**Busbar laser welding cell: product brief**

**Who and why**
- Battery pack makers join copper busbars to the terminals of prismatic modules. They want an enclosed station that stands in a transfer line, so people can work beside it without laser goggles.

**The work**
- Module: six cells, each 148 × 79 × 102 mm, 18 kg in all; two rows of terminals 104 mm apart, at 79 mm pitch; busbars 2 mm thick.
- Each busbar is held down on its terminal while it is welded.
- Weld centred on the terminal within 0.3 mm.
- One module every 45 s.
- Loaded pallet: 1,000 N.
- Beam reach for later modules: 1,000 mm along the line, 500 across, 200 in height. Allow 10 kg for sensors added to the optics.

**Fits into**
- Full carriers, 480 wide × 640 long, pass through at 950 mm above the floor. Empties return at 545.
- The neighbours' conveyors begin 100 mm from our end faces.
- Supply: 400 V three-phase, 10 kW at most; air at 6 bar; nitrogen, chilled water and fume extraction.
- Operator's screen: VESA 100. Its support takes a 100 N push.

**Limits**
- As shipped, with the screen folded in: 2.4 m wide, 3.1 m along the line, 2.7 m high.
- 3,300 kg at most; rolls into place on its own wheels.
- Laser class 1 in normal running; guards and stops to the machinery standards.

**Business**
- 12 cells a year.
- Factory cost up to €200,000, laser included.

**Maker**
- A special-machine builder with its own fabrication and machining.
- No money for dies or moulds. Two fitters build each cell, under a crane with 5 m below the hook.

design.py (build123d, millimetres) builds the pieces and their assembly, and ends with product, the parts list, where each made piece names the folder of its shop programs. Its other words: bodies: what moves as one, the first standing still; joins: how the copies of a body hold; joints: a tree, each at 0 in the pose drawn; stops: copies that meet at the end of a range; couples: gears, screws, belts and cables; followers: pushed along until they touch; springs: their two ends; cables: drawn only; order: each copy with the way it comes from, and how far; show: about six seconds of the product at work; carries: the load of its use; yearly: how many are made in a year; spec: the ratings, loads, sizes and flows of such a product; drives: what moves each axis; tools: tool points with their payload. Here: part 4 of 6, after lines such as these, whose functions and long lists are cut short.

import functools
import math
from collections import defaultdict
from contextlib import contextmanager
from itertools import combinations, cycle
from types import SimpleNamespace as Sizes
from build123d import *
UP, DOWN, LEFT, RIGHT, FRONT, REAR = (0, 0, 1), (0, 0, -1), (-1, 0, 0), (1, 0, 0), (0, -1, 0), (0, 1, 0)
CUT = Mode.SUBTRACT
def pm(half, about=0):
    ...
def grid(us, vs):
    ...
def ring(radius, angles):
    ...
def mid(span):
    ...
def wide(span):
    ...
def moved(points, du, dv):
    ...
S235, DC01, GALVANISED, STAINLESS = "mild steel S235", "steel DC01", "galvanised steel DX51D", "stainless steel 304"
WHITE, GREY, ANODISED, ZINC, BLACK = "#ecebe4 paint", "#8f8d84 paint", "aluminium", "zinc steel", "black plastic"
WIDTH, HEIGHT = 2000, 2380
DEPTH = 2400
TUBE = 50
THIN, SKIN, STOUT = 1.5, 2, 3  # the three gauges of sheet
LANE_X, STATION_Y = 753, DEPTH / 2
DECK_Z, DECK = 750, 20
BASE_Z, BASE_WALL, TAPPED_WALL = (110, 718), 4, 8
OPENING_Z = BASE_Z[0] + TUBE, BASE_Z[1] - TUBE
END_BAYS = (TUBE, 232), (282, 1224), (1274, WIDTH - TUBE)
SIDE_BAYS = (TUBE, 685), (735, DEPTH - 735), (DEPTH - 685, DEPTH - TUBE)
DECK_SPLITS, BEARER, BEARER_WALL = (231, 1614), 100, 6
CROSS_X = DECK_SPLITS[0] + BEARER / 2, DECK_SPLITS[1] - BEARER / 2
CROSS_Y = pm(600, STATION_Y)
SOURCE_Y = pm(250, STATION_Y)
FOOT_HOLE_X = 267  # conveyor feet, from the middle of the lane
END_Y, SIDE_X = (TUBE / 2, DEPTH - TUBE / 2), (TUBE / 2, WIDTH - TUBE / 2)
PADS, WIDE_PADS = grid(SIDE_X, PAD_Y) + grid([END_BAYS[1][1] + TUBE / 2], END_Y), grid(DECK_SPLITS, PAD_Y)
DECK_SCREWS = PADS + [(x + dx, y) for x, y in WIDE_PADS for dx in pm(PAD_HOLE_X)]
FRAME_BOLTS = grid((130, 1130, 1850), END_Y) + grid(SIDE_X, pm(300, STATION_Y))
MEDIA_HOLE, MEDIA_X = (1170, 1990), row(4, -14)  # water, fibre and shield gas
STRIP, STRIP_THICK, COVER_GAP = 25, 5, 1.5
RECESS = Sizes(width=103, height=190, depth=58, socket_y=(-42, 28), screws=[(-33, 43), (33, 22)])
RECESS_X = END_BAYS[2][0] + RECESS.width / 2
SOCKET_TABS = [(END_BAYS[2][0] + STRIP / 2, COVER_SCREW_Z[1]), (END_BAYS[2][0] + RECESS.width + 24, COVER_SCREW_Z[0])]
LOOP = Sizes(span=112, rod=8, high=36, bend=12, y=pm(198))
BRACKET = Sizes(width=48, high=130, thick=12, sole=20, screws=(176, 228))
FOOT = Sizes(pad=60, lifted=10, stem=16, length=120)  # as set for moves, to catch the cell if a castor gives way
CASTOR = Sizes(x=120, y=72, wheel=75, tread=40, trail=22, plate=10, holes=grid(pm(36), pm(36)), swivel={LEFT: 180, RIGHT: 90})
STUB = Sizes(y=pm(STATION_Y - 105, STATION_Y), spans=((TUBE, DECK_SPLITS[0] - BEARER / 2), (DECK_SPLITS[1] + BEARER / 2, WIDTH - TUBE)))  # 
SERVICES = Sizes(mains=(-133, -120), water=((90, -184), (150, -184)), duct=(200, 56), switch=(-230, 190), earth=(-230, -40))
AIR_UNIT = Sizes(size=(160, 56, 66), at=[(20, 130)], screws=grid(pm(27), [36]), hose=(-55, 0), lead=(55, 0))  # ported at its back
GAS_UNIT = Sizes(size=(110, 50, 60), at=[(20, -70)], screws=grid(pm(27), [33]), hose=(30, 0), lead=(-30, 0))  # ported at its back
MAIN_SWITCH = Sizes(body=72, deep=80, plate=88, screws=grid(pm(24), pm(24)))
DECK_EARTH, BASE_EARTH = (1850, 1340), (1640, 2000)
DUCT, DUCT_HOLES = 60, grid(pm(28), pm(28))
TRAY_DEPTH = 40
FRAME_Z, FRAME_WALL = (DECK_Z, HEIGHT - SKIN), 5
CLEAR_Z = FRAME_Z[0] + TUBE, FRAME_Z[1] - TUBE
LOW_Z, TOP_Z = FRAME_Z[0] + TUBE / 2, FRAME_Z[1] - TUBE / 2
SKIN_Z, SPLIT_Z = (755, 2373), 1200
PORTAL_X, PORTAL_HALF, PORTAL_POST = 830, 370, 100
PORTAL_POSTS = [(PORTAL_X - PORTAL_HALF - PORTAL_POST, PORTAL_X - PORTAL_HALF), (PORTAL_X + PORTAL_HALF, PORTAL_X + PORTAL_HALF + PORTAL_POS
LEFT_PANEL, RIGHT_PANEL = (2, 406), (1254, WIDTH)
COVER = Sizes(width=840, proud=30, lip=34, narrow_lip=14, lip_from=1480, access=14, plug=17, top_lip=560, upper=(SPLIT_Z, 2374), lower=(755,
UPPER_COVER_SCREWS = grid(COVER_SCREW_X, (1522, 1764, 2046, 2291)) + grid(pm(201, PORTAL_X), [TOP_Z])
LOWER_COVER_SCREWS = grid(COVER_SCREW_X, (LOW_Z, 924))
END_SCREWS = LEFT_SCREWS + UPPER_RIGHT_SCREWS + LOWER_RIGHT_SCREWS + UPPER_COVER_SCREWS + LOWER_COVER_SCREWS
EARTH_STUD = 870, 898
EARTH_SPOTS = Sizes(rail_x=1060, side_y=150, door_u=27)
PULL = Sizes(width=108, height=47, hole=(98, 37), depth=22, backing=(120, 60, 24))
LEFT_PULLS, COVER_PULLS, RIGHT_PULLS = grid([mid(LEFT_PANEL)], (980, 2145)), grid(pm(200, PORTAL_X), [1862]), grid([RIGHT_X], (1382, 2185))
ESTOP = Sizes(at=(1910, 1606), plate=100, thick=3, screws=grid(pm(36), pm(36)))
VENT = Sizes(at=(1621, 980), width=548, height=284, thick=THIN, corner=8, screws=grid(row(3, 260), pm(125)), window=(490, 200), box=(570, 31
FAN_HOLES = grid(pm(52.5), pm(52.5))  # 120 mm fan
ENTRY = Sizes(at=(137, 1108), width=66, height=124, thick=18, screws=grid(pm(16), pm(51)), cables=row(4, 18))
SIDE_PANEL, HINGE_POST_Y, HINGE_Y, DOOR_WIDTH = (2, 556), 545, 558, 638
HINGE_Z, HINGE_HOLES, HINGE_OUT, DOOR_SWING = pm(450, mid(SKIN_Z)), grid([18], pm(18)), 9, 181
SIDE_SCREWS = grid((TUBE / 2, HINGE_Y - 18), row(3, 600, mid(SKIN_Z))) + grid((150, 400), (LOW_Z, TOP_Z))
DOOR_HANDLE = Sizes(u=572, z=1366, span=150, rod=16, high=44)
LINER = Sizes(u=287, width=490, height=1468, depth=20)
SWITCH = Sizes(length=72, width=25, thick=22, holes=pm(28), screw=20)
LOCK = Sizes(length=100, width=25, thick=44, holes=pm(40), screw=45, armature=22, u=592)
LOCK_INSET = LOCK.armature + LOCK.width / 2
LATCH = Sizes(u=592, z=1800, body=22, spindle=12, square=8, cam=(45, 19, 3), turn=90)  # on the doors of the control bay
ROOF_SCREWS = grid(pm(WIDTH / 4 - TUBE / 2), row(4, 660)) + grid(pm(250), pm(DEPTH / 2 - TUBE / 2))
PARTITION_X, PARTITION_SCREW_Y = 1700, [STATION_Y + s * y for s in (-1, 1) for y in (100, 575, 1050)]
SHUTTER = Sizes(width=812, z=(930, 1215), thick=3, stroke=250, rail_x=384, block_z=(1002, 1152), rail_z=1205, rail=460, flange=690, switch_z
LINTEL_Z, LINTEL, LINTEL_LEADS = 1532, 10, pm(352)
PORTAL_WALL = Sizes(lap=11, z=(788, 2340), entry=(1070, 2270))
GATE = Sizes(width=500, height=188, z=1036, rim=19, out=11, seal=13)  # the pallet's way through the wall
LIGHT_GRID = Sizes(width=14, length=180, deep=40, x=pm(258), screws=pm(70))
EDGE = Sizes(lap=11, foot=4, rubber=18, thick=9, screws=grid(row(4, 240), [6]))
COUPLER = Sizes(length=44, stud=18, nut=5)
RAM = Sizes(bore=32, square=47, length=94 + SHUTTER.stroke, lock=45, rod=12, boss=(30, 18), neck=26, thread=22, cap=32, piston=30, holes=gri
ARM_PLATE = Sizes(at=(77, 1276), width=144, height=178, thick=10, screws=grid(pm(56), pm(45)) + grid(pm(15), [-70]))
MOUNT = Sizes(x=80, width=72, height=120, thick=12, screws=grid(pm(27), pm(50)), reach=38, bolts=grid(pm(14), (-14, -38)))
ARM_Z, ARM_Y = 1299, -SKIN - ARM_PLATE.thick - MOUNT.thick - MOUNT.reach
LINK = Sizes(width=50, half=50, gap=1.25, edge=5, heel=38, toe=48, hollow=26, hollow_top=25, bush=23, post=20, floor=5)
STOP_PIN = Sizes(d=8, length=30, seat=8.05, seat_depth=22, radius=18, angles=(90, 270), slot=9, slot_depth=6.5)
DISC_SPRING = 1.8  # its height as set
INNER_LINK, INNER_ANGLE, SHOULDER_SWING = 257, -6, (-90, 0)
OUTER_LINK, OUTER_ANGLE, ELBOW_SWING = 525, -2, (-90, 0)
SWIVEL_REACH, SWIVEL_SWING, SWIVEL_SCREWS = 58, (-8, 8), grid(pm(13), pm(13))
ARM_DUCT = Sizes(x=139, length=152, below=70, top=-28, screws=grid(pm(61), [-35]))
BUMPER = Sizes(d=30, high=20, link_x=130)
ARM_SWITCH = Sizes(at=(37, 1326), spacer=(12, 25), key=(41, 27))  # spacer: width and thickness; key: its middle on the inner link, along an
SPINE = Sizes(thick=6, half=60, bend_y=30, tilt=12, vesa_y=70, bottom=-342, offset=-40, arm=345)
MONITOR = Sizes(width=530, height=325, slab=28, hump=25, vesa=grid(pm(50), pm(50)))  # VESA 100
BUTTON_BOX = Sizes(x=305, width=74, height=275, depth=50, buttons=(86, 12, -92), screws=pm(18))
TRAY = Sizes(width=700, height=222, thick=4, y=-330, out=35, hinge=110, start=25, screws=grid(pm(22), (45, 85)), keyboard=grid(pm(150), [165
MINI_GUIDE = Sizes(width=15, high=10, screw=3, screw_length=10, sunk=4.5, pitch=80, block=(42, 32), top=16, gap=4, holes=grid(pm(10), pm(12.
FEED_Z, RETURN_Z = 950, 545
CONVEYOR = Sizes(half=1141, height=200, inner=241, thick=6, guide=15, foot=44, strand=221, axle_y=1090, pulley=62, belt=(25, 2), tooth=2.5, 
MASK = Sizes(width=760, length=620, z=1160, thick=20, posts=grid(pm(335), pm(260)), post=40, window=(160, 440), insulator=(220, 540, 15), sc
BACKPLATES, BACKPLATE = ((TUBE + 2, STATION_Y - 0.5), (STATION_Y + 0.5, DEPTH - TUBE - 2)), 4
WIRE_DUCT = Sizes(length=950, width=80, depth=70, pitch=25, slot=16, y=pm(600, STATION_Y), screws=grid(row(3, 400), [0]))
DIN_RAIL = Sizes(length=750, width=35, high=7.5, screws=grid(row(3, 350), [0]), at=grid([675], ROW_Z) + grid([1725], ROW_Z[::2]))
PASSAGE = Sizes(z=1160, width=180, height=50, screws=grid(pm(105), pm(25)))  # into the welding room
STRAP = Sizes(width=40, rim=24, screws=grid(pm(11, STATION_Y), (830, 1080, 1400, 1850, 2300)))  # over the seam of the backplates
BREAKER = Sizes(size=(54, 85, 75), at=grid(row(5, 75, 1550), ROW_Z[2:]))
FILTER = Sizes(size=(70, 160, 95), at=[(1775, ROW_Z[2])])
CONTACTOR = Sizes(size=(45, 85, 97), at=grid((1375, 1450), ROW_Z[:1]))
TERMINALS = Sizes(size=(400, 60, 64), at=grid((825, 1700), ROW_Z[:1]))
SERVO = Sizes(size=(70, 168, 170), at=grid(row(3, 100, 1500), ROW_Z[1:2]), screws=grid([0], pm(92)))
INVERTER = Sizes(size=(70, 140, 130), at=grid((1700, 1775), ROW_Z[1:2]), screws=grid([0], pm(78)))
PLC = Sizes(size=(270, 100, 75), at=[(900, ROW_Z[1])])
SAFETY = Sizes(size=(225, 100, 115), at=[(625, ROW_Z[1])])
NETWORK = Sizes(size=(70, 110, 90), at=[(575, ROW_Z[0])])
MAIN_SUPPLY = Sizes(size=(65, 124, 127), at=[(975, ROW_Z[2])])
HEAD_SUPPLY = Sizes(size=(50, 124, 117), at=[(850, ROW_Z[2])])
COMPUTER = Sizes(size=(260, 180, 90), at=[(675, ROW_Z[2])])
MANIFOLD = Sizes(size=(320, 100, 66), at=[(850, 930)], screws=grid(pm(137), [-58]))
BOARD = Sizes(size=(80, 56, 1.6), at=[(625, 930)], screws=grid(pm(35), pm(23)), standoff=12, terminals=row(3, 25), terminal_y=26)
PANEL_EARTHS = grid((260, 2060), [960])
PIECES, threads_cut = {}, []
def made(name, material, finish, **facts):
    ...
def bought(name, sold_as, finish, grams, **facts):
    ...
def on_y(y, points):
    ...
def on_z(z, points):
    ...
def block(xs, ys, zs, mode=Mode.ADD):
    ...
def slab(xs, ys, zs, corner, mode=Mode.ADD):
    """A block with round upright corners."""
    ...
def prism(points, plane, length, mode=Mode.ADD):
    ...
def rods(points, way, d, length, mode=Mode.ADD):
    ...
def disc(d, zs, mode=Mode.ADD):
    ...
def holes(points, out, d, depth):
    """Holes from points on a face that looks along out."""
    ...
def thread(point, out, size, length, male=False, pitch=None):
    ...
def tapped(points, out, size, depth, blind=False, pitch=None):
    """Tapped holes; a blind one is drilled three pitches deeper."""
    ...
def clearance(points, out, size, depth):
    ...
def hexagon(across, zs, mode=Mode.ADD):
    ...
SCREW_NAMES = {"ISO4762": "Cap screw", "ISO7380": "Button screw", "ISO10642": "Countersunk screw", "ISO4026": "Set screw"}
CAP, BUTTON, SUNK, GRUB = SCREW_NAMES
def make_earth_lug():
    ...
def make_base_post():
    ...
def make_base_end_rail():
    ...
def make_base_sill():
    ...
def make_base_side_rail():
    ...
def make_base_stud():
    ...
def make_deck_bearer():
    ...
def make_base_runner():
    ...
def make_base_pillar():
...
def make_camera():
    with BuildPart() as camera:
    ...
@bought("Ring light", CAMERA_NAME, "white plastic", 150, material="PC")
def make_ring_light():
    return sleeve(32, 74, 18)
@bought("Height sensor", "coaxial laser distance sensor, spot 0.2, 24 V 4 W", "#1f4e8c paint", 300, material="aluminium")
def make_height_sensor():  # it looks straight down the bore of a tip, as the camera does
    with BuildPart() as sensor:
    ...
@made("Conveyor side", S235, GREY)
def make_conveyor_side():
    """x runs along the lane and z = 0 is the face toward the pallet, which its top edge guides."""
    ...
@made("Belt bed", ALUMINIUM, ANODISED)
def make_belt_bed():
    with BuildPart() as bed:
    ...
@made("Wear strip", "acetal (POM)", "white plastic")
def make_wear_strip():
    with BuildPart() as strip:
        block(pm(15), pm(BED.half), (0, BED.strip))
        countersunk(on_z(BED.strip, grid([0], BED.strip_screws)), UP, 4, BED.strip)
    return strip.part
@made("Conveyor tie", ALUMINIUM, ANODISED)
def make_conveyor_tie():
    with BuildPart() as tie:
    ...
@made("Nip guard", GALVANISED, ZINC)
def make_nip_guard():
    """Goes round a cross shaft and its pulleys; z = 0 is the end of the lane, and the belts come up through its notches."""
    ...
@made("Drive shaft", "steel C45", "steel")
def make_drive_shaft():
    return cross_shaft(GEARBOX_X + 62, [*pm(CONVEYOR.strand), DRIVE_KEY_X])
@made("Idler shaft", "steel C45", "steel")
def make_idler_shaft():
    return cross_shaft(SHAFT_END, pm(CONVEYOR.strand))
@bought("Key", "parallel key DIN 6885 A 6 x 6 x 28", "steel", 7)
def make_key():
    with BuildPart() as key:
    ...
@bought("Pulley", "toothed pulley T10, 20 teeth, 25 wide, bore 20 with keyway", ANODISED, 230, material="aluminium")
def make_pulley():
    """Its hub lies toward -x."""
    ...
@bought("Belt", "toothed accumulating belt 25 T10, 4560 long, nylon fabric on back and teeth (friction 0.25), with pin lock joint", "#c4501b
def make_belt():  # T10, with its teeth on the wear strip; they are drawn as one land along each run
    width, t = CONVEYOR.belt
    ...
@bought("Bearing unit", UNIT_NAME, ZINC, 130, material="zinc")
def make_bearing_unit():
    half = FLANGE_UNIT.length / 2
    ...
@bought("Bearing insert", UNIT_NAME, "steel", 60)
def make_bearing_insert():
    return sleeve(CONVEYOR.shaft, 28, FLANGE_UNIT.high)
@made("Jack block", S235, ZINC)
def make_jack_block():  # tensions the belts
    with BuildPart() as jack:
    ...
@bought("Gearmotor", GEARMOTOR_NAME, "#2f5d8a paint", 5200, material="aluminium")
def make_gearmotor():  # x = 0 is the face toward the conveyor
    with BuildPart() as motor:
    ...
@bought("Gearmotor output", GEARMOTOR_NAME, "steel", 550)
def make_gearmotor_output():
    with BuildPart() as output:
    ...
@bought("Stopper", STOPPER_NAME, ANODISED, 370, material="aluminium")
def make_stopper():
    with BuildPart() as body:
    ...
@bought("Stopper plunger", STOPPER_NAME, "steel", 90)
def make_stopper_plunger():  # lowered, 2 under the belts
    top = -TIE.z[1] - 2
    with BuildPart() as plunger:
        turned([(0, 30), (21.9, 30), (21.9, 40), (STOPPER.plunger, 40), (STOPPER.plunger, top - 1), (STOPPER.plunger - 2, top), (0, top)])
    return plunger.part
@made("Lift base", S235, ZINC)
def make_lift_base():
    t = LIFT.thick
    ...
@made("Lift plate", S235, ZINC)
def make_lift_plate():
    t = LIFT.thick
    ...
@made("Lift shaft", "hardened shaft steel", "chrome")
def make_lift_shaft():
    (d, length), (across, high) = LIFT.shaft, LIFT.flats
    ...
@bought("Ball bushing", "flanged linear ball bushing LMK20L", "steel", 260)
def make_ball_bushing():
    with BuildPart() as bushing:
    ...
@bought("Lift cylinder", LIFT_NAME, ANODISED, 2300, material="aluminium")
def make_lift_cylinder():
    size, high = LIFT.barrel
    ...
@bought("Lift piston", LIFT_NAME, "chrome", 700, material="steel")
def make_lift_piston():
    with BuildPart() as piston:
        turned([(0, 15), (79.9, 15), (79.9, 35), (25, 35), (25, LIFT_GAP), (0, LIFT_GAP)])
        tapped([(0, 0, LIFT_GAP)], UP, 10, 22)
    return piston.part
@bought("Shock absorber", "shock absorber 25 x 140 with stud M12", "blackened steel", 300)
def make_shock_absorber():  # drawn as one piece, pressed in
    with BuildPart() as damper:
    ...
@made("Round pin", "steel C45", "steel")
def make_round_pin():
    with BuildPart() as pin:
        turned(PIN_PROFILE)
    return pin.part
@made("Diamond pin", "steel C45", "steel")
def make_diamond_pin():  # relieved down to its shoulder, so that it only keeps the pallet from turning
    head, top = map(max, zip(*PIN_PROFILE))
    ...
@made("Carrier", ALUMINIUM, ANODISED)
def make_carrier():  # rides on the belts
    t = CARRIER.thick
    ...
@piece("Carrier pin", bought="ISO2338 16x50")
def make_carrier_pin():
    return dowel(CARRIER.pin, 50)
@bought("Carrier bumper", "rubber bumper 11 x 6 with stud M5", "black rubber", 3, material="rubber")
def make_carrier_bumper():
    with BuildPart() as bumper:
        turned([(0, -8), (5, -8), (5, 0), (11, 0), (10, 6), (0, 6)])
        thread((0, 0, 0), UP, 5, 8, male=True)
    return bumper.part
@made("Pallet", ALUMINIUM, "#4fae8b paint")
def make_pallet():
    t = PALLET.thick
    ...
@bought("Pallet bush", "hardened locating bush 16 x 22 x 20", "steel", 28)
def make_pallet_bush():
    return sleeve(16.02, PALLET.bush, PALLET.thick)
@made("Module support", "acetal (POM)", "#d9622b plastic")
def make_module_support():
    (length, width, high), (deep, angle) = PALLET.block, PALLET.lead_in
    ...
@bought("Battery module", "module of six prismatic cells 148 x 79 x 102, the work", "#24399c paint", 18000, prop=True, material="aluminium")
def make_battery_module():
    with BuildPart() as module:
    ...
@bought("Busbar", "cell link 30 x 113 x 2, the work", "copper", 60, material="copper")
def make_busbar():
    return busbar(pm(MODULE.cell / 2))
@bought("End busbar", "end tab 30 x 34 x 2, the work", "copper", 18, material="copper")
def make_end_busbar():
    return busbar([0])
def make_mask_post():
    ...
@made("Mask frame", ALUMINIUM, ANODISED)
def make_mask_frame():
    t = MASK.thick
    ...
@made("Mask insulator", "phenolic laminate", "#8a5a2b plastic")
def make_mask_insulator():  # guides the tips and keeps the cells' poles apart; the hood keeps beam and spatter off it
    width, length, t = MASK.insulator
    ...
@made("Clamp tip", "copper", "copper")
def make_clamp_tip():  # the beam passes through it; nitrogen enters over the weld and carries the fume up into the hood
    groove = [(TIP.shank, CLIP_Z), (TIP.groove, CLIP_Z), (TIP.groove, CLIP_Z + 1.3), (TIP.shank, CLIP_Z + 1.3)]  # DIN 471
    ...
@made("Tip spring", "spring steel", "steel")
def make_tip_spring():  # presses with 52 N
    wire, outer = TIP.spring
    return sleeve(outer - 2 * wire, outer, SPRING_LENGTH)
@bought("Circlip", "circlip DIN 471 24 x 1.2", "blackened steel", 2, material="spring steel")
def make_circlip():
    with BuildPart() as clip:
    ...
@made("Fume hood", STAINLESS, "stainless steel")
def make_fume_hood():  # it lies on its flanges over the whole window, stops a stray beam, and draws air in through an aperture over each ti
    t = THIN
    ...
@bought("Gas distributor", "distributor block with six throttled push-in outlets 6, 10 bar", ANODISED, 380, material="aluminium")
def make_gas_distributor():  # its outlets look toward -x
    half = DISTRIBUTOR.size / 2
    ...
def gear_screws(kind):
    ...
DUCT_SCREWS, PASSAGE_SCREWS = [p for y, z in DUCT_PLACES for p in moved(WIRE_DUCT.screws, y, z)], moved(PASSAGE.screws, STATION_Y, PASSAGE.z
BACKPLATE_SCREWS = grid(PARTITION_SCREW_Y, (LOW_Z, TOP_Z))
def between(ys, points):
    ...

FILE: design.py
def backplate(ys):
    t = BACKPLATE
    own = lambda points: on_z(t, moved(between(ys, points), -mid(ys), -mid(SKIN_Z)))
    with BuildPart() as plate:
        block(pm(wide(ys) / 2), pm(wide(SKIN_Z) / 2), (0, t))
        slab(pm(PASSAGE.width / 2, STATION_Y - mid(ys)), pm(PASSAGE.height / 2, PASSAGE.z - mid(SKIN_Z)), (0, t), 8, CUT)
        clearance(own(BACKPLATE_SCREWS + PANEL_EARTHS), UP, 5, t)
        tapped(own(DUCT_SCREWS + PASSAGE_SCREWS + STRAP.screws + [p for kind in (DIN_RAIL, SERVO, INVERTER, MANIFOLD) for p in gear_screws(kind)]), UP, 4, t)
        tapped(own(gear_screws(BOARD)), UP, 3, t)
    return plate.part


@made("Front backplate", GALVANISED, ZINC)
def make_front_backplate():
    return backplate(BACKPLATES[0])


@made("Rear backplate", GALVANISED, ZINC)
def make_rear_backplate():
    return backplate(BACKPLATES[1])


@made("Seam strap", GALVANISED, ZINC)
def make_seam_strap():  # its origin is the middle of the passage
    with BuildPart() as strap:
        block(pm(STRAP.width / 2), [z - PASSAGE.z for z in SKIN_Z], (0, SKIN))
        slab(pm(PASSAGE.width / 2 + STRAP.rim), pm(PASSAGE.height / 2 + STRAP.rim), (0, SKIN), 8)
        slab(pm(PASSAGE.width / 2), pm(PASSAGE.height / 2), (0, SKIN), 8, CUT)
        clearance(on_z(SKIN, moved(STRAP.screws, -STATION_Y, -PASSAGE.z) + PASSAGE.screws), UP, 4, SKIN)
    return strap.part


@bought("Brush entry", "cable entry frame 180 x 50 with brush seal", BLACK, 80, material="PA6")
def make_brush_entry():
    with BuildPart() as entry:
        slab(pm(PASSAGE.width / 2 + 25), pm(PASSAGE.height / 2 + 12), (0, 8), 6)
        slab(pm(PASSAGE.width / 2 - 2), pm(PASSAGE.height / 2 - 2), (0, 8), 8, CUT)
        clearance(on_z(8, PASSAGE.screws), UP, 4, 8)
    return entry.part


@bought("Wire duct", "slotted wire duct 80 x 70", "#8e9296 plastic", 450, material="PVC")
def make_wire_duct():
    length, half = WIRE_DUCT.length, WIRE_DUCT.width / 2
    with BuildPart() as duct:
        block(pm(length / 2), pm(half), (0, WIRE_DUCT.depth))
        block(pm(length / 2), pm(half - 2), (2, WIRE_DUCT.depth), CUT)
        with Locations((0, 0, 8)), GridLocations(WIRE_DUCT.pitch, 0, round(length / WIRE_DUCT.pitch) - 1, 1):
            Box(WIRE_DUCT.slot, 2 * half, WIRE_DUCT.depth, align=(Align.CENTER, Align.CENTER, Align.MIN), mode=CUT)
        clearance(on_z(2, WIRE_DUCT.screws), UP, 4, 2)
    return duct.part


@bought("Mounting rail", "top hat rail 35 x 7.5, EN 60715", ZINC, 250, material="steel")
def make_mounting_rail():
    half, high = DIN_RAIL.width / 2, DIN_RAIL.high
    side = [(13.5, 0), (13.5, high - 1), (half, high - 1), (half, high), (12.5, high), (12.5, 1)]
    with BuildPart() as bar:
        prism(side + [(-y, z) for y, z in reversed(side)], Plane.YZ.offset(-DIN_RAIL.length / 2), DIN_RAIL.length)
        clearance(on_z(1, DIN_RAIL.screws), UP, 4, 1)
    return bar.part


def gear(kind, front, modules=1):
    """A case with clips for the rail or lugs for screws; front: width, height and rise of what stands on the face of each module."""
    width, height, depth = kind.size
    rail_, top = DIN_RAIL.width / 2, DIN_RAIL.high
    with BuildPart() as case:
        if hasattr(kind, "screws"):
            block(pm(width / 2), pm(height / 2), (0, depth))
            for u, v in kind.screws:
                block(pm(10, u), (0, v + math.copysign(7, v)), (0, 3))
            clearance(on_z(3, kind.screws), UP, 4, 3)
        else:
            block(pm(width / 2), pm(height / 2), (top, depth))
            for s in (-1, 1):
                hook = [(rail_ + 2, top), (rail_ + 2, 3), (rail_ + 0.4, 3), (rail_ - 0.6, top - 1), (rail_, top - 1), (rail_, top)]
                prism([(s * y, z) for y, z in hook], Plane.YZ.offset(4 - width / 2), width - 8)
        with Locations((0, 0, depth + front[2] / 2)), GridLocations(width / modules, 0, modules, 1):
            Box(*front)
    return case.part


@bought("Breaker", "circuit breaker with fuse characteristic C, 3 poles, 400 V", "white plastic", 350, material="PA6")
def make_breaker():
    return gear(BREAKER, (14, 16, 8), 3)


@bought("Line filter", "four-wire line filter, 3 phases and neutral, 400 V 16 A", ZINC, 1100, material="steel")
def make_line_filter():
    return gear(FILTER, (50, 120, 2))


@bought("Contactor", "safety contactor 400 V 18 A, coil 24 V 4 W", "#3b3e42 plastic", 450, material="PA6")
def make_contactor():
    return gear(CONTACTOR, (40, 36, 14))


@bought("Terminal strip", "32 terminal blocks with neutral, earth and fuse terminals, 400 V 32 A", "#9a9da1 plastic", 700, material="PA6")
def make_terminal_strip():
    return gear(TERMINALS, (10.5, 36, 5), 32)


@bought("Servo drive", "servo amplifier 230 V, 5 A, 15 A peak, with safe torque off", "#2b2d30 plastic", 1400, material="PC")
def make_servo_drive():
    return gear(SERVO, (16, 120, 14), 2)


@bought("Inverter", "frequency inverter 400 V 1.2 A, with safe torque off", "#4a5560 plastic", 1000, material="PC")
def make_inverter():
    return gear(INVERTER, (54, 50, 6))


@bought("Controller", "motion controller PLC with input and output slices, 24 V 20 W", "#d5d6d2 plastic", 1100, material="PC")
def make_controller():
    return gear(PLC, (15, 84, 8), 15)


@bought("Safety controller", "modular safety controller, 32 inputs, 14 outputs and 2 relay outputs, 24 V 14 W", "#e8c412 plastic", 1100, material="PC")
def make_safety_controller():
    return gear(SAFETY, (19, 70, 5), 10)


@bought("Network switch", "Ethernet hub, 8 ports, 24 V 5 W", "#3b3e42 paint", 450, material="aluminium")
def make_network_switch():
    return gear(NETWORK, (16, 70, 3), 2)


@bought("Control supply", "power supply 230 V to 24 V 20 A", ANODISED, 1000, material="aluminium")
def make_control_supply():
    return gear(MAIN_SUPPLY, (52, 100, 3))


@bought("Scanner supply", "power supply 230 V to 30 V 8 A", ANODISED, 750, material="aluminium")
def make_scanner_supply():
    return gear(HEAD_SUPPLY, (40, 100, 3))


@bought("Computer", "fanless computer with scanner card, 24 V 90 W", "#2b2d30 paint", 3500, material="aluminium")
def make_computer():
    return gear(COMPUTER, (4, 170, 16), 20)


@bought("Air service unit", "lockable valve, filter regulator and monitored dump valve 24 V 3 W, G1/4, 10 bar", "#b9bdc2 paint", 900, material="aluminium")
def make_air_service_unit():
    with BuildPart() as unit:
        add(gear(AIR_UNIT, (32, 32, 10), 3))
        rods([(0, 0, 36)], FRONT, 46, 110)  # bowl
        rods([(0, 0, 36)], REAR, 34, 62)  # knob
    return unit.part


@bought("Gas unit", "nitrogen regulator with flow switch and solenoid valve 24 V 2 W, G1/4, 10 bar", "#b9bdc2 paint", 550, material="aluminium")
def make_gas_unit():
    with BuildPart() as unit:
        add(gear(GAS_UNIT, (32, 32, 10), 2))
        rods([(0, 0, 30)], FRONT, 30, 55)  # knob
    return unit.part


@bought("Valve manifold", "valve terminal with twelve solenoid valves, 24 V 1 W each, 10 bar, with throttles and two regulator plates", "#5b7fa6 paint", 2200, material="aluminium")
def make_valve_manifold():
    return gear(MANIFOLD, (22, 84, 12), 12)


@made("Brake board", "FR4", "green plastic")
def make_brake_board():  # fed through two safety relays; lets the Z brake go while the Z drive holds the axis
    width, height, t = BOARD.size
    with BuildPart() as board:
        block(pm(width / 2), pm(height / 2), (0, t))
        holes(on_z(t, BOARD.screws), UP, 3.2, t)
    return board.part


@bought("Spacer", "hexagon spacer M3 x 12, male and female", "nickel", 3, material="brass")
def make_spacer():
    with BuildPart() as spacer:
        hexagon(5.5, (0, BOARD.standoff))
        disc(3, (-5, 0))
        thread((0, 0, 0), UP, 3, 5, male=True)
        tapped([(0, 0, BOARD.standoff)], UP, 3, 7)
    return spacer.part


# ---------------------------------------------------------------- where the copies go, in the order of assembly

places, bodies, shapes = defaultdict(list), defaultdict(list, frame=[]), {}
order, joins, joints, stops, drives, couples, followers, springs, cables = ([] for _ in range(9))
open_steps, earths, HERE = [order], {}, Location()


def frame(origin, x=RIGHT, z=UP):
    return Plane(origin, x_dir=x, z_dir=z).location


def point(at, local=(0, 0, 0)):
    return [round(v, 3) for v in (at * Pos(*local)).position]


def heading(at, way):
    return [round(v, 6) for v in (at * Pos(*way)).position - at.position]


def along(way, length):
    return [v * length for v in way]


def place(make, at, body="frame"):
    name = make if isinstance(make, str) else make.piece
    places[name].append(at)
    copy = f"{name}-{len(places[name])}"
    bodies[body].append(copy)
    shapes[copy] = make, at
    return copy


def step(copies, way=UP, travel=100, **words):
    open_steps[-1].append({"put": list(copies), **({} if "path" in words or "in_place" in words else {"from": list(way), "travel": travel}), **words})
    return list(copies)


def put(make, spots, way=UP, travel=100, body="frame", **words):
    """One step: copies of a piece go to their places from one side."""
    return step([place(make, at, body) for at in (spots if isinstance(spots, list) else [spots])], way, travel, **words)


@contextmanager
def group(name, way=UP, travel=300, **words):
    """What is put inside is built aside, and goes in as one."""
    open_steps.append([])
    yield
    steps = open_steps.pop()
    order.append({"group": name, "steps": steps})
    step(["@" + name], way, travel, **words)

def screws(kind, size, length, points, out=UP, at=HERE, body="frame", via=()):
    """via: the rest of the way out, where the straight one is blocked. Screws on moving parts are set with medium thread locker."""
    name = f"{SCREW_NAMES[kind]} M{size}x{length}"
    PIECES[name] = {"bought": f"{kind} M{size}x{length}", "finish": "blackened steel" if kind == GRUB or length > 100 else ZINC}
    way = heading(at, out)
    path = {"path": [along(way, length + 12), *via]} if via else {}
    return put(name, [at * Plane(p, z_dir=out).location for p in points], way, length + 5, body, **path)


def nuts(kind, size, points, out=UP, at=HERE, body="frame", travel=30, **words):
    PIECES[f"Nut M{size}"] = {"bought": f"{kind} M{size}", "finish": "blackened steel" if size == 12 else ZINC}
    return put(f"Nut M{size}", [at * Plane(p, z_dir=out).location for p in points], heading(at, out), travel, body, **words)


def join(copies, others, how):
    """Each copy to the other of the same rank, or all to one."""
    joins.extend([a, b, how] for a, b in zip(copies, others * len(copies) if len(others) == 1 else others))


def clinch(sheet, size, points, out, body="frame"):
    PIECES[f"Clinch nut M{size}"] = {"bought": f"CLINCH M{size}", "finish": ZINC}
    join(put(f"Clinch nut M{size}", [Plane(p, z_dir=out).location for p in points], out, 10, body), sheet, "press")


def earth_stud(name, at, through, body="frame"):
    """A lug and nut on a screw that comes through the sheet from behind; the coat is masked there."""
    screws(BUTTON, 5, through + 8, [(0, 0, -through)], DOWN, at, body)
    put(make_earth_lug, at, heading(at, UP), 20, body)
    nuts("ISO4032", 5, [(0, 0, 1)], UP, at, body)
    earths[name] = at


def earth_screw(name, at, out):
    """A lug on a tapped hole of its own; the coat is masked there."""
    put(make_earth_lug, at, path=[along(heading(at, UP), 10), along(out, 100)])
    screws(BUTTON, 5, 8, [(0, 0, 1)], UP, at, via=[along(out, 100)])
    earths[name] = at


def weld(copies):
    """MAG fillets wherever two pieces of a weldment meet on a face."""
    boxes = {c: (shapes[c][1] * shapes[c][0]()).bounding_box(optimal=False) for c in copies}
    for a, b in combinations(copies, 2):
        shared = sorted(min(p1, q1) - max(p0, q0) for p0, p1, q0, q1 in zip(boxes[a].min, boxes[a].max, boxes[b].min, boxes[b].max))
        if shared[0] > -0.01 and shared[1] > 3 and shared[2] > 15:
            joins.append([a, b, "weld"])


def joint(name, kind, on, at, axis, span=None, **words):
    """A joint moves the body of its own name."""
    joints.append({"name": name, "type": kind, "on": on, "moves": name, "at": point(at), "axis": heading(at, axis), **({"range": list(span)} if span else {}), **words})


def stop(name, at, *between):
    stops.append({"joint": name, "at": at, "between": list(between)})


def drive(name, by, rated, peak, speed, **words):
    drives.append({"joint": name, "by": list(by), "rated": rated, "peak": peak, "speed": speed, **words})


def wall(side, u, z, out=0):
    """A place on an outer face of the frame: z looks out and y up; u is the cell's x on the ends and its y on the sides."""
    origin, x = {FRONT: ((u, -out, z), RIGHT), REAR: ((u, DEPTH + out, z), LEFT), LEFT: ((-out, u, z), FRONT), RIGHT: ((WIDTH + out, u, z), REAR)}[side]
    return frame(origin, x, side)


def wall_screws(kind, size, length, side, points, out):
    return screws(kind, size, length, [point(wall(side, u, z, out)) for u, z in points], side)


def fit_base():
    low, high, middle = BASE_Z[0] + TUBE / 2, BASE_Z[1] - TUBE / 2, mid(BASE_Z)
    corners = [Pos(x, y, 0) * Rot(Z=180 * (y > STATION_Y)) for x, y in grid(SIDE_X, END_Y)]
    parts = put(make_base_sill, Pos(WIDTH / 2, END_Y[0], low))
    runners = put(make_base_runner, [Pos(x, STATION_Y, low) for x in DECK_SPLITS])
    parts += runners + put(make_base_end_rail, Pos(WIDTH / 2, END_Y[1], low))
    parts += put(make_base_post, [at * Pos(Z=middle) for at in corners], UP, 700)
    parts += put(make_base_side_rail, [Pos(x, STATION_Y, low) for x in SIDE_X], UP, 700)
    parts += put(make_cross_member, [Pos(mid(CROSS_X), y, low) for y in SOURCE_Y], UP, 700)
    for make, xs in zip((make_left_castor_bearer, make_right_castor_bearer), STUB.spans):
        parts += put(make, [Pos(mid(xs), y, low) for y in STUB.y], UP, 700)
    earth_tab = frame((*BASE_EARTH, OPENING_Z[0] + STRIP / 2), REAR, RIGHT)
    parts += put(make_cover_tab, earth_tab, UP, 700)
    parts += put(make_base_pillar, [Pos(x, y, middle - TUBE / 2) for x, y in grid(DECK_SPLITS, CROSS_Y)], UP, 700)
    parts += put(make_cross_member, [Pos(mid(CROSS_X), y, RETURN_Z - CONVEYOR.height - TUBE / 2) for y in CROSS_Y], UP, 500)
    studs = grid([bay[1] + TUBE / 2 for bay in END_BAYS[:2]], END_Y) + grid(SIDE_X, [bay[1] + TUBE / 2 for bay in SIDE_BAYS[:2]])
    parts += put(make_base_stud, [Pos(x, y, middle) for x, y in studs], UP, 700)
    parts += put(make_base_end_rail, [Pos(WIDTH / 2, y, high) for y in END_Y])
    parts += put(make_base_side_rail, [Pos(x, STATION_Y, high) for x in SIDE_X])
    parts += put(make_deck_bearer, [Pos(x, STATION_Y, BASE_Z[1] - BEARER / 2) for x in DECK_SPLITS], UP, 150)
    parts += put(make_cross_member, [Pos(mid(CROSS_X), y, high) * Rot(X=180) for y in CROSS_Y])
    parts += put(make_deck_pad, [Pos(x, y, BASE_Z[1]) for x, y in PADS])
    parts += put(make_wide_deck_pad, [Pos(x, y, BASE_Z[1]) for x, y in WIDE_PADS])
    for side, bays in ((FRONT, END_BAYS), (REAR, END_BAYS), (LEFT, SIDE_BAYS), (RIGHT, SIDE_BAYS)):
        edges = [u for bay in bays for u in (bay[0] + STRIP / 2, bay[1] - STRIP / 2) if (side, u) != (FRONT, SOCKET_TABS[0][0])]
        parts += put(make_cover_strip, [wall(side, u, middle, -SKIN - STRIP_THICK) for u in edges], side)
        if bays is END_BAYS:
            parts += put(make_cover_tab, [wall(side, u, z, -SKIN - STRIP_THICK) for u, z in SLOT_COVER_SCREWS[4:] + SOCKET_TABS * (side == FRONT)], side)
    castors = [Pos(x, y, 0) * Rot(Z=CASTOR.swivel[LEFT if x < WIDTH / 2 else RIGHT]) for x, y in grid((CASTOR.x, WIDTH - CASTOR.x), (CASTOR.y, DEPTH - CASTOR.y))]
    under = BASE_Z[0] - CASTOR.plate
    parts += put(make_castor_plate, [at * Pos(Z=under) for at in castors], DOWN, 30)
    weld(parts)
    for turn, runner in zip((180, 0), runners):
        join(put(make_base_floor, Pos(WIDTH / 2, STATION_Y, BASE_Z[0] - THIN) * Rot(Z=turn), DOWN, 30), [runner], "weld")  # stitch welds
    earth_screw("base", earth_tab * Pos(Z=STRIP_THICK), RIGHT)
    for k, at in enumerate(corners):
        with group(f"foot {k + 1}", heading(at, FRONT), 100):
            weld(put(make_foot_sole, at * Pos(Z=BASE_Z[0] - BRACKET.sole)) + put(make_foot_bracket, at * frame((0, -TUBE / 2, BASE_Z[0]), RIGHT, FRONT)))
        screws(CAP, 8, 20, [(0, -TUBE / 2 - BRACKET.thick, z) for z in BRACKET.screws], FRONT, at)
        with group(f"levelling foot {k + 1}", DOWN, 70):
            put(make_levelling_foot, at * Pos(Z=FOOT.lifted))
            nuts("ISO4035", FOOT.stem, [(0, 0, BASE_Z[0] - BRACKET.sole - 8)], UP, at, travel=80)
    for at in castors:
        step([place(make_castor_fork, at), place(make_castor_wheel, at * Pos(CASTOR.trail, 0, CASTOR.wheel / 2) * Rot(X=90))], DOWN, 30)
        screws(CAP, 8, 14, on_z(under - 5, CASTOR.holes), DOWN, at)
    put(make_spatter_tray, Pos(LANE_X, STATION_Y, OPENING_Z[1] - TRAY_DEPTH), FRONT, 1900)
    screws(CAP, 8, 12, on_z(OPENING_Z[1] - STOUT, grid(pm(FOOT_HOLE_X, LANE_X), CROSS_Y)), DOWN, via=[along(DOWN, 30), along(FRONT, 1900)])
    put(make_laser_source, Pos(LANE_X, STATION_Y, OPENING_Z[0]), path=[along(UP, 1), along(RIGHT, 1600)])
    screws(CAP, 8, 12, on_z(OPENING_Z[0] + 4, grid(pm(FOOT_HOLE_X, LANE_X), SOURCE_Y)))


def fit_deck():
    left, centre, right = (Pos(mid(xs), STATION_Y, DECK_Z - DECK) for xs in DECKS)
    with group("centre deck"):
        deck_plate = put(make_centre_deck, centre)
        put(make_mask_post, [STATION * Pos(x, y, DECK_Z) for x, y in MASK.posts])
        screws(SUNK, 12, 40, on_z(DECK_Z - DECK, MASK.posts), DOWN, STATION)
    put(make_left_deck, left)
    put(make_right_deck, right)
    screws(SUNK, 10, 30, on_z(DECK_Z, DECK_SCREWS))
    join(put(make_deck_grommet, Pos(*MEDIA_HOLE, DECK_Z), UP, 40), deck_plate, "press")
    join(put(make_duct_grommet, STATION * Pos(MASK.duct_x, 0, DECK_Z), UP, 40), deck_plate, "press")
    earth_screw("deck", Pos(*DECK_EARTH, DECK_Z), UP)


def fit_base_covers():
    flush = lambda side, bay: wall(side, mid(bay), mid(OPENING_Z), -SKIN)
    recess = wall(FRONT, RECESS_X, OPENING_Z[0] + RECESS.height / 2, -RECESS.depth)
    socket_screws = [p for y in RECESS.socket_y for p in moved(SOCKET_HOLES, 0, y)]
    with group("socket recess", FRONT, 100):
        clinch(put(make_socket_recess, recess), 3, [point(recess, p) for p in on_z(0, socket_screws)], REAR)
    screws(BUTTON, 4, 8, on_y(SKIN - RECESS.height / 2, RECESS.screws), REAR, recess)
    put(make_line_socket, [recess * Pos(0, y, SKIN) for y in RECESS.socket_y], FRONT)
    screws(BUTTON, 3, 8, on_z(SKIN + 3, socket_screws), UP, recess)
    with group("handle cover", LEFT, 100):
        at = flush(LEFT, SIDE_BAYS[0])
        put(make_handle_cover, at)
        put(make_loop_handle, [at * Pos(u, 0, SKIN) for u in LOOP.y], LEFT)
        screws(BUTTON, 4, 10, on_z(0, LOOP_SCREWS), DOWN, at)
    with group("service plate", REAR, 100):
        at = flush(REAR, END_BAYS[2])
        clinch(put(make_service_plate, at), 4, [point(at, p) for p in on_z(0, gear_screws(AIR_UNIT) + gear_screws(GAS_UNIT))], FRONT)
        earth_stud("service plate", at * frame((*SERVICES.earth, 0), REAR, DOWN), SKIN)
        for make, unit in ((make_air_service_unit, AIR_UNIT), (make_gas_unit, GAS_UNIT)):
            put(make, at * Pos(*unit.at[0], SKIN), REAR)
            screws(BUTTON, 4, 8, on_z(SKIN + 3, gear_screws(unit)), UP, at)
        put(make_main_switch, at * Pos(*SERVICES.switch, 0), FRONT)
        put(make_main_switch_handle, at * Pos(*SERVICES.switch, SKIN), REAR)
        screws(BUTTON, 4, 16, on_z(SKIN + 6, moved(MAIN_SWITCH.screws, *SERVICES.switch)), UP, at)
        for make, nut, spots in ((make_mains_gland, make_gland_nut, [SERVICES.mains]), (make_bulkhead_union, make_union_nut, SERVICES.water)):
            put(make, [at * Pos(u, v, SKIN) for u, v in spots], REAR, 30)
            put(nut, [at * Pos(u, v, -5) for u, v in spots], FRONT, 30)
        put(make_duct_flange, at * Pos(*SERVICES.duct, 0) * Rot(X=180), FRONT)
        put(make_duct_flange, at * Pos(*SERVICES.duct, SKIN), REAR)  # for the extractor's hose
        screws(BUTTON, 5, 12, on_z(SKIN + 2, moved(DUCT_HOLES, *SERVICES.duct)), UP, at)
        nuts("ISO4032", 5, on_z(-2, moved(DUCT_HOLES, *SERVICES.duct)), DOWN, at)
    for side in (FRONT, REAR):
        put(make_narrow_base_cover, flush(side, END_BAYS[0]), side)
        put(make_slot_cover, flush(side, END_BAYS[1]), side)
    put(make_socket_cover, flush(FRONT, END_BAYS[2]), FRONT)
    for side, last in ((FRONT, SOCKET_COVER_SCREWS), (REAR, cover_screws(END_BAYS[2]))):
        wall_screws(BUTTON, 5, 10, side, cover_screws(END_BAYS[0]) + SLOT_COVER_SCREWS + last, 0)
    for side, bays in ((LEFT, SIDE_BAYS[2:]), (RIGHT, SIDE_BAYS[::2])):
        put(make_short_side_cover, [flush(side, bay) for bay in bays], side)
        put(make_long_side_cover, flush(side, SIDE_BAYS[1]), side)
        wall_screws(BUTTON, 5, 10, side, [p for bay in SIDE_BAYS for p in cover_screws(bay)], 0)


def gate(side):
    return wall(side, LANE_X, GATE.z, GATE.out)


def fit_gate(side):
    """Light grid, and the brush entry for the shutter's hoses and leads."""
    sheet = wall(side, LANE_X, GATE.z, -TUBE)
    for x in LIGHT_GRID.x:
        put(make_light_grid, sheet * Pos(X=x), path=[heading(sheet, (-x / 4, 0, 0)), along(side, 150)])
    screws(BUTTON, 4, 10, on_z(-STOUT, GRID_SCREWS), DOWN, sheet)
    entry = wall(side, *PORTAL_WALL.entry, -TUBE - STOUT) * Rot(Y=180)
    put(make_brush_entry, entry, heading(entry, UP))
    screws(BUTTON, 4, 12, on_z(8, PASSAGE.screws), UP, entry)


def fit_frame():
    at = lambda member, y: Pos(mid(END_MEMBERS[member][0]), y, mid(END_MEMBERS[member][1]))
    both = lambda member: [at(member, y) for y in END_Y]
    sides = lambda y, z: [Pos(SIDE_X[0], y, z), Pos(SIDE_X[1], DEPTH - y, z) * Rot(Z=180)]
    with group("upper frame", UP, 1700):
        low = put(make_lower_end_rail, at("low", END_Y[0]))
        parts = put(make_partition_rail, Pos(PARTITION_X - TUBE / 2, STATION_Y, LOW_Z))
        low += put(make_lower_end_rail, at("low", END_Y[1]))
        for make, member in ((make_left_corner_post, "left"), (make_right_corner_post, "right"), (make_left_portal_post, "portal_left"), (make_right_portal_post, "portal_right")):
            parts += put(make, both(member), UP, 1700)
        split = put(make_split_rail, both("split"), UP, 1700)
        parts += put(make_lintel, [Pos(PORTAL_X, y, LINTEL_Z) for y in END_Y], UP, 900)
        parts += put(make_arm_backer, wall(FRONT, mid(BACKER_X), ARM_PLATE.at[1], -BACKER), FRONT)
        parts += put(make_lower_side_rail, sides(STATION_Y, LOW_Z), UP, 1700)
        middle = mid(CLEAR_Z)
        parts += put(make_hinge_post, sides(HINGE_POST_Y, middle) + [p * Rot(X=180) for p in sides(DEPTH - HINGE_POST_Y, middle)], UP, 1700)
        parts += put(make_mullion, sides(STATION_Y, middle), UP, 1700)
        fillers = put(make_partition_filler, frame((PARTITION_X - STOUT, 0, 0), REAR, RIGHT), REAR) + put(make_partition_filler, frame((PARTITION_X, DEPTH, 0), FRONT, LEFT), FRONT)
        for side, y, inward in ((FRONT, TUBE + STOUT, REAR), (REAR, DEPTH - TUBE, FRONT)):
            parts += put(make_portal_wall, frame((0, y, 0), RIGHT, FRONT), inward)
            parts += put(make_gate_box, gate(side) * Rot(Y=180), side)
        top = put(make_upper_end_rail, both("top"))
        parts += put(make_upper_side_rail, sides(STATION_Y, TOP_Z))
        parts += put(make_roof_beam, Pos(WIDTH / 2, STATION_Y, TOP_Z))
        parts += put(make_partition_rail, Pos(PARTITION_X - TUBE / 2, STATION_Y, TOP_Z))
        weld(low + parts + split + top)
        for rails in (low, split, top):
            join(fillers, rails, "weld")
        for side in (FRONT, REAR):
            fit_gate(side)
        earth_screw("frame", Pos(SIDE_X[1], STATION_Y - EARTH_SPOTS.side_y, CLEAR_Z[0]), RIGHT)
        for y, side in zip(END_Y, (FRONT, REAR)):
            earth_screw(("rail", side), Pos(EARTH_SPOTS.rail_x, y, CLEAR_Z[0]), side)
        for x, side in zip(SIDE_X, (LEFT, RIGHT)):
            for y, way in ((HINGE_POST_Y + TUBE / 2, REAR), (DEPTH - HINGE_POST_Y - TUBE / 2, FRONT)):
                earth_screw(("post", side, way), frame((x, y, middle), UP, way), side)
    for k, edges, outs in ((1, END_Y, (FRONT, REAR)), (0, SIDE_X, (LEFT, RIGHT))):
        for edge, out in zip(edges, outs):
            screws(CAP, 10, 20, on_z(DECK_Z + FRAME_WALL, [p for p in FRAME_BOLTS if p[k] == edge]), via=[along(UP, TUBE), along(out, 100)])


def safety_switch(make, size, at, side):
    switch = put(make, at, side, 100)
    screws(CAP, 4, size.screw, on_z(size.thick - 8, grid([0], size.holes)), UP, at, via=[along(side, 100)])
    return switch


def plug(sheet, side, points):
    join(put(make_hole_plug, [wall(side, u, z, COVER.proud) for u, z in points], side, 20), sheet, "snap")


def fit_apron(side, name):
    with group(name, side, 100):
        at = wall(side, PORTAL_X, mid(COVER.lower), COVER.proud) * Rot(Y=180)
        stud = PORTAL_X - EARTH_STUD[0], EARTH_STUD[1] - mid(COVER.lower)
        apron = put(make_apron, at)
        earth_stud(("apron", side), at * Pos(*stud, SKIN) * Rot(Z=90), SKIN)
    wall_screws(BUTTON, 5, 10, side, LOWER_COVER_SCREWS, SKIN)
    plug(apron, side, LOWER_COVER_SCREWS)


def fit_shutter(side, end):
    name, y = f"{end} shutter", END_Y[side == REAR]
    join(put(make_gate_seal, gate(side), side, 30), [f"Gate box-{1 + (side == REAR)}"], "glue")  # its own adhesive back
    safety_switch(make_safety_switch, SWITCH, frame((PORTAL_POSTS[0][1], y, SHUTTER.switch_z), REAR, RIGHT), side)
    rails = [wall(side, x, SHUTTER.rail_z) * Rot(Z=90) for x in pm(SHUTTER.rail_x, PORTAL_X)]
    fit_guides(MINI_GUIDE, make_shutter_rail, make_shutter_block, SHUTTER.rail, rails, [z - SHUTTER.rail_z for z in SHUTTER.block_z], "frame", name)
    fit_apron(side, f"{end} apron")
    face, flange, edge = SHUTTER_OUT + SHUTTER.thick, Pos(PORTAL_X, y, SHUTTER.z[1]), wall(side, PORTAL_X, SHUTTER.z[0], SHUTTER_OUT)
    key = frame((PORTAL_X - SHUTTER_KEY_X, y, SHUTTER.z[1]), REAR)
    with group(name, path=[along(UP, 60), along(side, 150)]):
        put(make_shutter, wall(side, PORTAL_X, SHUTTER.z[1], face) * Rot(Y=180), body=name)
        put(make_switch_key, key, UP, 30, name)
        screws(BUTTON, 4, 12, on_z(-SHUTTER.thick, grid([0], SWITCH.holes)), DOWN, key, name)
        put(make_rod_coupler, flange, UP, 30, name)
        put(make_rod_nut, flange * frame((0, 0, -SHUTTER.thick), RIGHT, DOWN), DOWN, 30, name)
        step([place(make_edge_holder, edge, name), place(make_safety_edge, edge, name)], DOWN, 30)
        screws(BUTTON, 3, 6, on_z(2 * SHUTTER.thick, EDGE.screws), UP, edge, name)
    screws(BUTTON, 3, 6, on_z(face, SHUTTER_SCREWS), UP, wall(side, PORTAL_X, 0), name)
    seat = Pos(PORTAL_X, y, LINTEL_Z + LINTEL)
    with group(f"{name} cylinder", path=[along(UP, 320), along(side, 150)]):
        ram = step([place(make_shutter_cylinder, seat * Rot(Z=180)), place(make_shutter_piston, seat, name)])
        put(make_rod_lock_nut, flange * Pos(Z=COUPLER.length), DOWN, 30, name)
    screws(CAP, 6, 20, on_z(-LINTEL, RAM.holes), DOWN, seat, via=[along(DOWN, 20), along(side, 150)])
    joint(name, "slide", "frame", seat, UP, (0, SHUTTER.stroke))
    for limit in (0, SHUTTER.stroke):
        stop(name, limit, *ram)
    drive(name, ram, 400, 410, 300, brake=True)  # it opens at 6 bar and shuts at 0.8 bar, with under 150 N at its edge


def emergency_stop(at, through, body="frame"):
    step([place(make_stop_switch, at, body), place(make_stop_mushroom, at, body)], heading(at, UP), 50)
    put(make_switch_nut, at * Pos(Z=-through - 5), heading(at, DOWN), 40, body)


def fit_end(side, end):
    flat = lambda us, zs: frame((mid(us), 0 if side == FRONT else DEPTH + SKIN, mid(zs)), RIGHT, FRONT)
    behind = lambda sheet, size, spots: clinch(sheet, size, [point(wall(side, u, z)) for u, z in spots], along(side, -1))
    backed = lambda sheet, spots: join(put(make_pull_backing, [wall(side, u, z, -PULL.backing[2]) for u, z in spots], along(side, -1), 30), sheet, "weld")
    with group(f"{end} left panel", side, 100):
        left = put(make_console_panel if side == FRONT else make_rear_left_panel, flat(LEFT_PANEL, SKIN_Z))
        backed(left, LEFT_PULLS)
        if side == FRONT:
            behind(left, 4, moved(ENTRY.screws, *ENTRY.at))
    with group(f"{end} upper panel", side, 100):
        right = put(make_upper_right_panel, flat(RIGHT_PANEL, UPPER_RIGHT_Z))
        backed(right, RIGHT_PULLS)
        behind(right, 4, moved(ESTOP.screws, *ESTOP.at))
    with group(f"{end} vent panel", side, 150):
        trap = wall(side, *VENT.at, -VENT.box[2]) * Rot(Z=180 * (side == REAR))
        sheet = put(make_lower_right_panel, flat(RIGHT_PANEL, LOWER_RIGHT_Z))
        behind(sheet, 5, moved(VENT.screws, *VENT.at))
        with group(f"{end} light trap", heading(trap, DOWN), 100):
            box = put(make_light_trap, trap)
            clinch(box, 4, [point(trap, p) for p in on_z(SKIN, moved(FAN_HOLES, VENT.fan_x, 0))], side)
        join(sheet, box, "weld")  # stitch welds
        put(make_fan, trap * Pos(VENT.fan_x, 0, -38), heading(trap, DOWN))
        screws(CAP, 4, 45, on_z(-38, moved(FAN_HOLES, VENT.fan_x, 0)), DOWN, trap)
    put(make_louvre_plate, wall(side, *VENT.at, SKIN), side)
    wall_screws(BUTTON, 5, 8, side, moved(VENT.screws, *VENT.at), SKIN + VENT.thick)
    cover = put(make_centre_cover, wall(side, PORTAL_X, mid(COVER.upper), COVER.proud) * Rot(Y=180), side)
    wall_screws(BUTTON, 5, 10, side, [p for p in END_SCREWS if p not in LOWER_COVER_SCREWS], SKIN)
    plug(cover, side, UPPER_COVER_SCREWS)
    for sheet, spots, out in ((left, LEFT_PULLS, SKIN), (cover, COVER_PULLS, COVER.proud), (right, RIGHT_PULLS, SKIN)):
        join(put(make_pull, [wall(side, u, z, out) for u, z in spots], side, 40), sheet, "snap")
    with group(f"{end} emergency stop", side, 60):
        put(make_stop_plate, wall(side, *ESTOP.at, SKIN))
        emergency_stop(wall(side, *ESTOP.at, SKIN + ESTOP.thick), ESTOP.thick)
    wall_screws(BUTTON, 4, 8, side, moved(ESTOP.screws, *ESTOP.at), SKIN + ESTOP.thick)


DOORS = [(side, way, f"{hand} {end} door") for side, hand in ((LEFT, "left"), (RIGHT, "right")) for way, end in ((REAR, "front"), (FRONT, "rear"))]


def fit_door(side, way, name):
    """way runs from the hinge toward the door's free edge."""
    y = lambda u: u if way == REAR else DEPTH - u
    spot = lambda u, z, out: frame(point(wall(side, y(u), z, out)), way, side)
    upright = heading(spot(0, 0, 0), REAR)[2] > 0
    flat = lambda u: spot(u, mid(SKIN_Z), 0) if upright else spot(u, mid(SKIN_Z), SKIN) * Rot(X=180)
    lock = safety_switch(make_guard_lock, LOCK, frame(point(wall(side, y(STATION_Y - TUBE / 2), mid(SKIN_Z), -LOCK_INSET)), side, (0, -way[1], 0)), side)
    beside = put(make_side_panel, flat(mid(SIDE_PANEL)), side)
    wall_screws(BUTTON, 5, 10, side, [(y(u), z) for u, z in SIDE_SCREWS], SKIN)
    pins = [spot(HINGE_Y, z, HINGE_OUT) for z in HINGE_Z]
    keyed, latch, latch_at = side == RIGHT, f"{name} latch", spot(HINGE_Y + LATCH.u, LATCH.z, SKIN)
    with group(name, side, 100):
        skin = put(make_bay_door_skin if keyed else make_door_skin, flat(HINGE_Y + mid(DOOR_U)), body=name)
        inward = along(side, -1)
        clinch(skin, 5, [point(at, p) for at in pins for p in on_z(-HINGE_OUT, HINGE_HOLES)], inward, name)
        join(skin, put(make_door_liner, spot(HINGE_Y + LINER.u, mid(SKIN_Z), -LINER.depth), inward, body=name), "weld")  # stitch welds
        handle = put(make_door_handle, spot(HINGE_Y + DOOR_HANDLE.u, DOOR_HANDLE.z, SKIN), side, body=name)
        screws(BUTTON, 6, 12, [point(spot(HINGE_Y + u, z, 0)) for u, z in DOOR_HANDLE_SCREWS], inward, body=name)
        behind = spot(HINGE_Y + LOCK.u, mid(SKIN_Z), 0) * Rot(X=180)
        armature = put(make_lock_armature, behind, inward, body=name)
        screws(BUTTON, 4, 10, on_z(-SKIN, grid([0], LOCK.holes)), DOWN, behind, name)
        earth_stud(("door", side, way), frame(point(spot(HINGE_Y + EARTH_SPOTS.door_u, mid(SKIN_Z), 0)), UP, inward), SKIN, name)
        if keyed:
            barrel = step([place(make_latch_housing, latch_at, name), place(make_latch_spindle, latch_at, latch)], side, 70)
            put(make_switch_nut, latch_at * Pos(Z=-SKIN - 5), inward, 70, name)
        for at in pins:
            step([place(make_fixed_hinge_leaf, at), place(make_moving_hinge_leaf, at, name)], side, 30)
            screws(SUNK, 5, 10, on_z(SKIN + 5 - HINGE_OUT, HINGE_HOLES), UP, at, name)
    screws(SUNK, 5, 12, [point(at, (-u, v, SKIN + 5 - HINGE_OUT)) for at in pins for u, v in HINGE_HOLES], side)
    swing, meeting = (DOOR_SWING - 4, [*handle, "Arm plate-1"]) if (side, way) == (LEFT, REAR) else (DOOR_SWING, skin + beside)
    joint(name, "hinge", "frame", pins[0], FRONT, (0, swing), holds_by=armature + lock, **({"after": {latch: LATCH.turn}} if keyed else {}))
    if keyed:
        put(make_latch_cam, latch_at * Pos(Z=-LATCH_GRIP), body=latch, path=[along(inward, 30), along(UP, 700)])
        screws(BUTTON, 6, 10, [(0, 0, -LATCH_GRIP - LATCH.cam[2])], DOWN, latch_at, latch, [along(inward, 20), along(UP, 700)])
        joint(latch, "hinge", name, latch_at, UP, holds_by=barrel)
    stop(name, swing, *meeting)
    stop(name, 0, *skin, f"Mullion-{1 + (side == RIGHT)}")


def fit_skin():
    for side, end in ((FRONT, "front"), (REAR, "rear")):
        fit_shutter(side, end)
        fit_end(side, end)
    for door in DOORS:
        fit_door(*door)
    for x in pm(WIDTH / 4, WIDTH / 2):
        put(make_roof_sheet, Pos(x, STATION_Y, FRAME_Z[1]))
        screws(BUTTON, 5, 10, on_z(HEIGHT, moved(ROOF_SCREWS, x, STATION_Y)))
    put(make_cable_entry, wall(FRONT, *ENTRY.at, SKIN), FRONT)
    wall_screws(BUTTON, 4, 20, FRONT, moved(ENTRY.screws, *ENTRY.at), SKIN + ENTRY.thick - 2)


ARM_SWITCH_AT = wall(FRONT, *ARM_SWITCH.at, SKIN + ARM_PLATE.thick + ARM_SWITCH.spacer[1])
SHOULDER = Pos(MOUNT.x, ARM_Y, ARM_Z) * Rot(Z=INNER_ANGLE)
ELBOW = SHOULDER * Pos(X=INNER_LINK) * Rot(Z=OUTER_ANGLE - INNER_ANGLE)
SWIVEL = ELBOW * Pos(X=OUTER_LINK) * Rot(Z=-OUTER_ANGLE)

SPINE_AT = SWIVEL * frame((0, -SWIVEL_REACH, 26), RIGHT, FRONT)
BOX_AT = SPINE_AT * TILTED * Pos(BUTTON_BOX.x, BOX_Y, 0)
TRAY_AT = SPINE_AT * Pos(SPINE.offset, TRAY.y, TRAY.out)


def fit_pivot(name, on, lower, lower_at, make, at, swing):
    """lower_at: the pivot on the piece below, at the height of the friction washer's middle."""
    pins = put(make_stop_pin, [lower_at * Pos(x, y, -LINK.gap - STOP_PIN.seat_depth) for x, y in ring(STOP_PIN.radius, STOP_PIN.angles)], UP, 40, on)
    post = put(make_pivot_post, lower_at * Pos(Z=LINK.floor - LINK.half), UP, 100, on)
    join(pins + post, lower, "glue")  # retaining compound
    washer = put(make_friction_washer, lower_at * Pos(Z=-LINK.gap), UP, 60, on)
    with group(f"{name} link", UP, 110):
        upper = put(make, at, body=name)
        join(put(make_pivot_bush, lower_at * Pos(Z=LINK.gap), DOWN, 110, name), upper, "glue")  # retaining compound
    put(make_pivot_washer, lower_at * Pos(Z=LINK.half), UP, 30, on)
    screws(CAP, 12, 110, [(0, 0, LINK.half + DISC_SPRING)], UP, lower_at, on)
    nuts("ISO4035", 12, [(0, 0, -LINK.half)], DOWN, lower_at, on)
    if on != "frame":
        screws(GRUB, 5, 12, [(0, -22, -29)], FRONT, lower_at, on)
    joint(name, "hinge", on, lower_at, UP, swing, holds_by=washer + upper)
    for end in swing:
        stop(name, end, pins[0], *upper)
    return upper


def fit_console():
    put(make_arm_plate, wall(FRONT, *ARM_PLATE.at, SKIN), FRONT)
    wall_screws(SUNK, 6, 20, FRONT, moved(ARM_PLATE.screws, *ARM_PLATE.at), SKIN + ARM_PLATE.thick)
    mount, root = wall(FRONT, MOUNT.x, ARM_PLATE.at[1], SKIN + ARM_PLATE.thick), Pos(MOUNT.x, ARM_Y, ARM_Z) * Rot(Z=90)
    with group("wall mount", FRONT, 100):
        put(make_mount_plate, mount)
        knuckle = put(make_wall_knuckle, root * Pos(Z=-LINK.gap), FRONT)
        screws(SUNK, 8, 25, on_z(0, KNUCKLE_BOLTS), DOWN, mount)
    screws(CAP, 6, 20, on_z(MOUNT.thick, MOUNT.screws), UP, mount)
    put(make_bumper, root * frame((20, LINK.width / 2, -26 - LINK.gap), RIGHT, REAR), LEFT, 30)
    put(make_switch_spacer, wall(FRONT, *ARM_SWITCH.at, SKIN + ARM_PLATE.thick), FRONT)
    put(make_safety_switch, ARM_SWITCH_AT, FRONT)
    screws(CAP, 4, SWITCH.screw + ARM_SWITCH.spacer[1], on_z(SWITCH.thick - 8, grid([0], SWITCH.holes)), UP, ARM_SWITCH_AT)
    inner = fit_pivot("shoulder", "frame", knuckle, root, make_inner_link, SHOULDER, SHOULDER_SWING)
    put(make_bumper, SHOULDER * frame((BUMPER.link_x, -LINK.width / 2, 0), RIGHT, FRONT), heading(SHOULDER, FRONT), 30, "shoulder")
    arm_key = SHOULDER * frame((ARM_SWITCH.key[0], -LINK.width / 2, ARM_SWITCH.key[1]), UP, FRONT)  # it meets the switch when the arm is fully out
    put(make_arm_key, arm_key, heading(arm_key, UP), 30, "shoulder")
    screws(CAP, 4, SWITCH.screw, on_z(SWITCH.thick - 8, grid([0], SWITCH.holes)), UP, arm_key, "shoulder")
    put(make_arm_duct, SHOULDER * Pos(ARM_DUCT.x, 0, -ARM_DUCT.below), DOWN, 60, "shoulder")
    for out in (FRONT, REAR):
        screws(BUTTON, 4, 8, on_y(out[1] * (LINK.width / 2 + THIN), moved(ARM_DUCT.screws, ARM_DUCT.x, 0)), out, SHOULDER, "shoulder")
    outer = fit_pivot("elbow", "shoulder", inner, SHOULDER * Pos(X=INNER_LINK), make_outer_link, ELBOW, ELBOW_SWING)
    fit_pivot("swivel", "elbow", outer, ELBOW * Pos(X=OUTER_LINK), make_swivel_block, SWIVEL * Rot(Z=-90), SWIVEL_SWING)
    face, lid = SPINE_AT * TILTED, BOX_AT * Pos(Z=BUTTON_BOX.depth)
    ahead = heading(face, UP)
    put(make_console_spine, SPINE_AT, FRONT, 100, "swivel")
    screws(BUTTON, 6, 16, on_z(SPINE.thick, SWIVEL_SCREWS), UP, SPINE_AT, "swivel")
    step([place(make, face, "swivel") for make in (make_monitor, make_screen_gasket, make_screen)], ahead)
    with group("button box", ahead, 100):
        put(make_button_box_lid, lid, body="swivel")
        reset, mushroom, key = (lid * Pos(0, y, 2) for y in BUTTON_BOX.buttons)
        emergency_stop(mushroom, 2, "swivel")
        for make, at in ((make_reset_button, reset), (make_key_switch, key)):
            put(make, at, ahead, 50, "swivel")
            put(make_switch_nut, at * Pos(Z=-7), heading(at, DOWN), 40, "swivel")
        put(make_button_box, BOX_AT, heading(face, DOWN), 60, "swivel")
    screws(BUTTON, 4, 12, on_z(-SPINE.thick, MONITOR.vesa + BOX_SCREWS), DOWN, face, "swivel")
    with group("keyboard tray", FRONT, 100):
        hinge = step([place(make_tray_hinge_base, TRAY_AT, "swivel"), place(make_tray_hinge_leaf, TRAY_AT, "tray")])
        put(make_keyboard_tray, TRAY_AT * Pos(Z=12 - TRAY.thick), UP, 120, "tray")
        screws(BUTTON, 4, 10, on_z(17, TRAY.screws), UP, TRAY_AT, "tray")
        put(make_keyboard, TRAY_AT * Pos(0, TRAY.keyboard[0][1], 12 - TRAY.thick), REAR, 60, "tray")
        screws(BUTTON, 4, 12, on_z(12, TRAY.keyboard), UP, TRAY_AT, "tray")
    screws(BUTTON, 5, 14, on_z(-TRAY.out, TRAY_HINGE_SCREWS), DOWN, TRAY_AT, "swivel")
    joint("tray", "hinge", "swivel", TRAY_AT, RIGHT, (0, 90), holds_by=hinge)
    for end in (0, 90):
        stop("tray", end, *hinge)
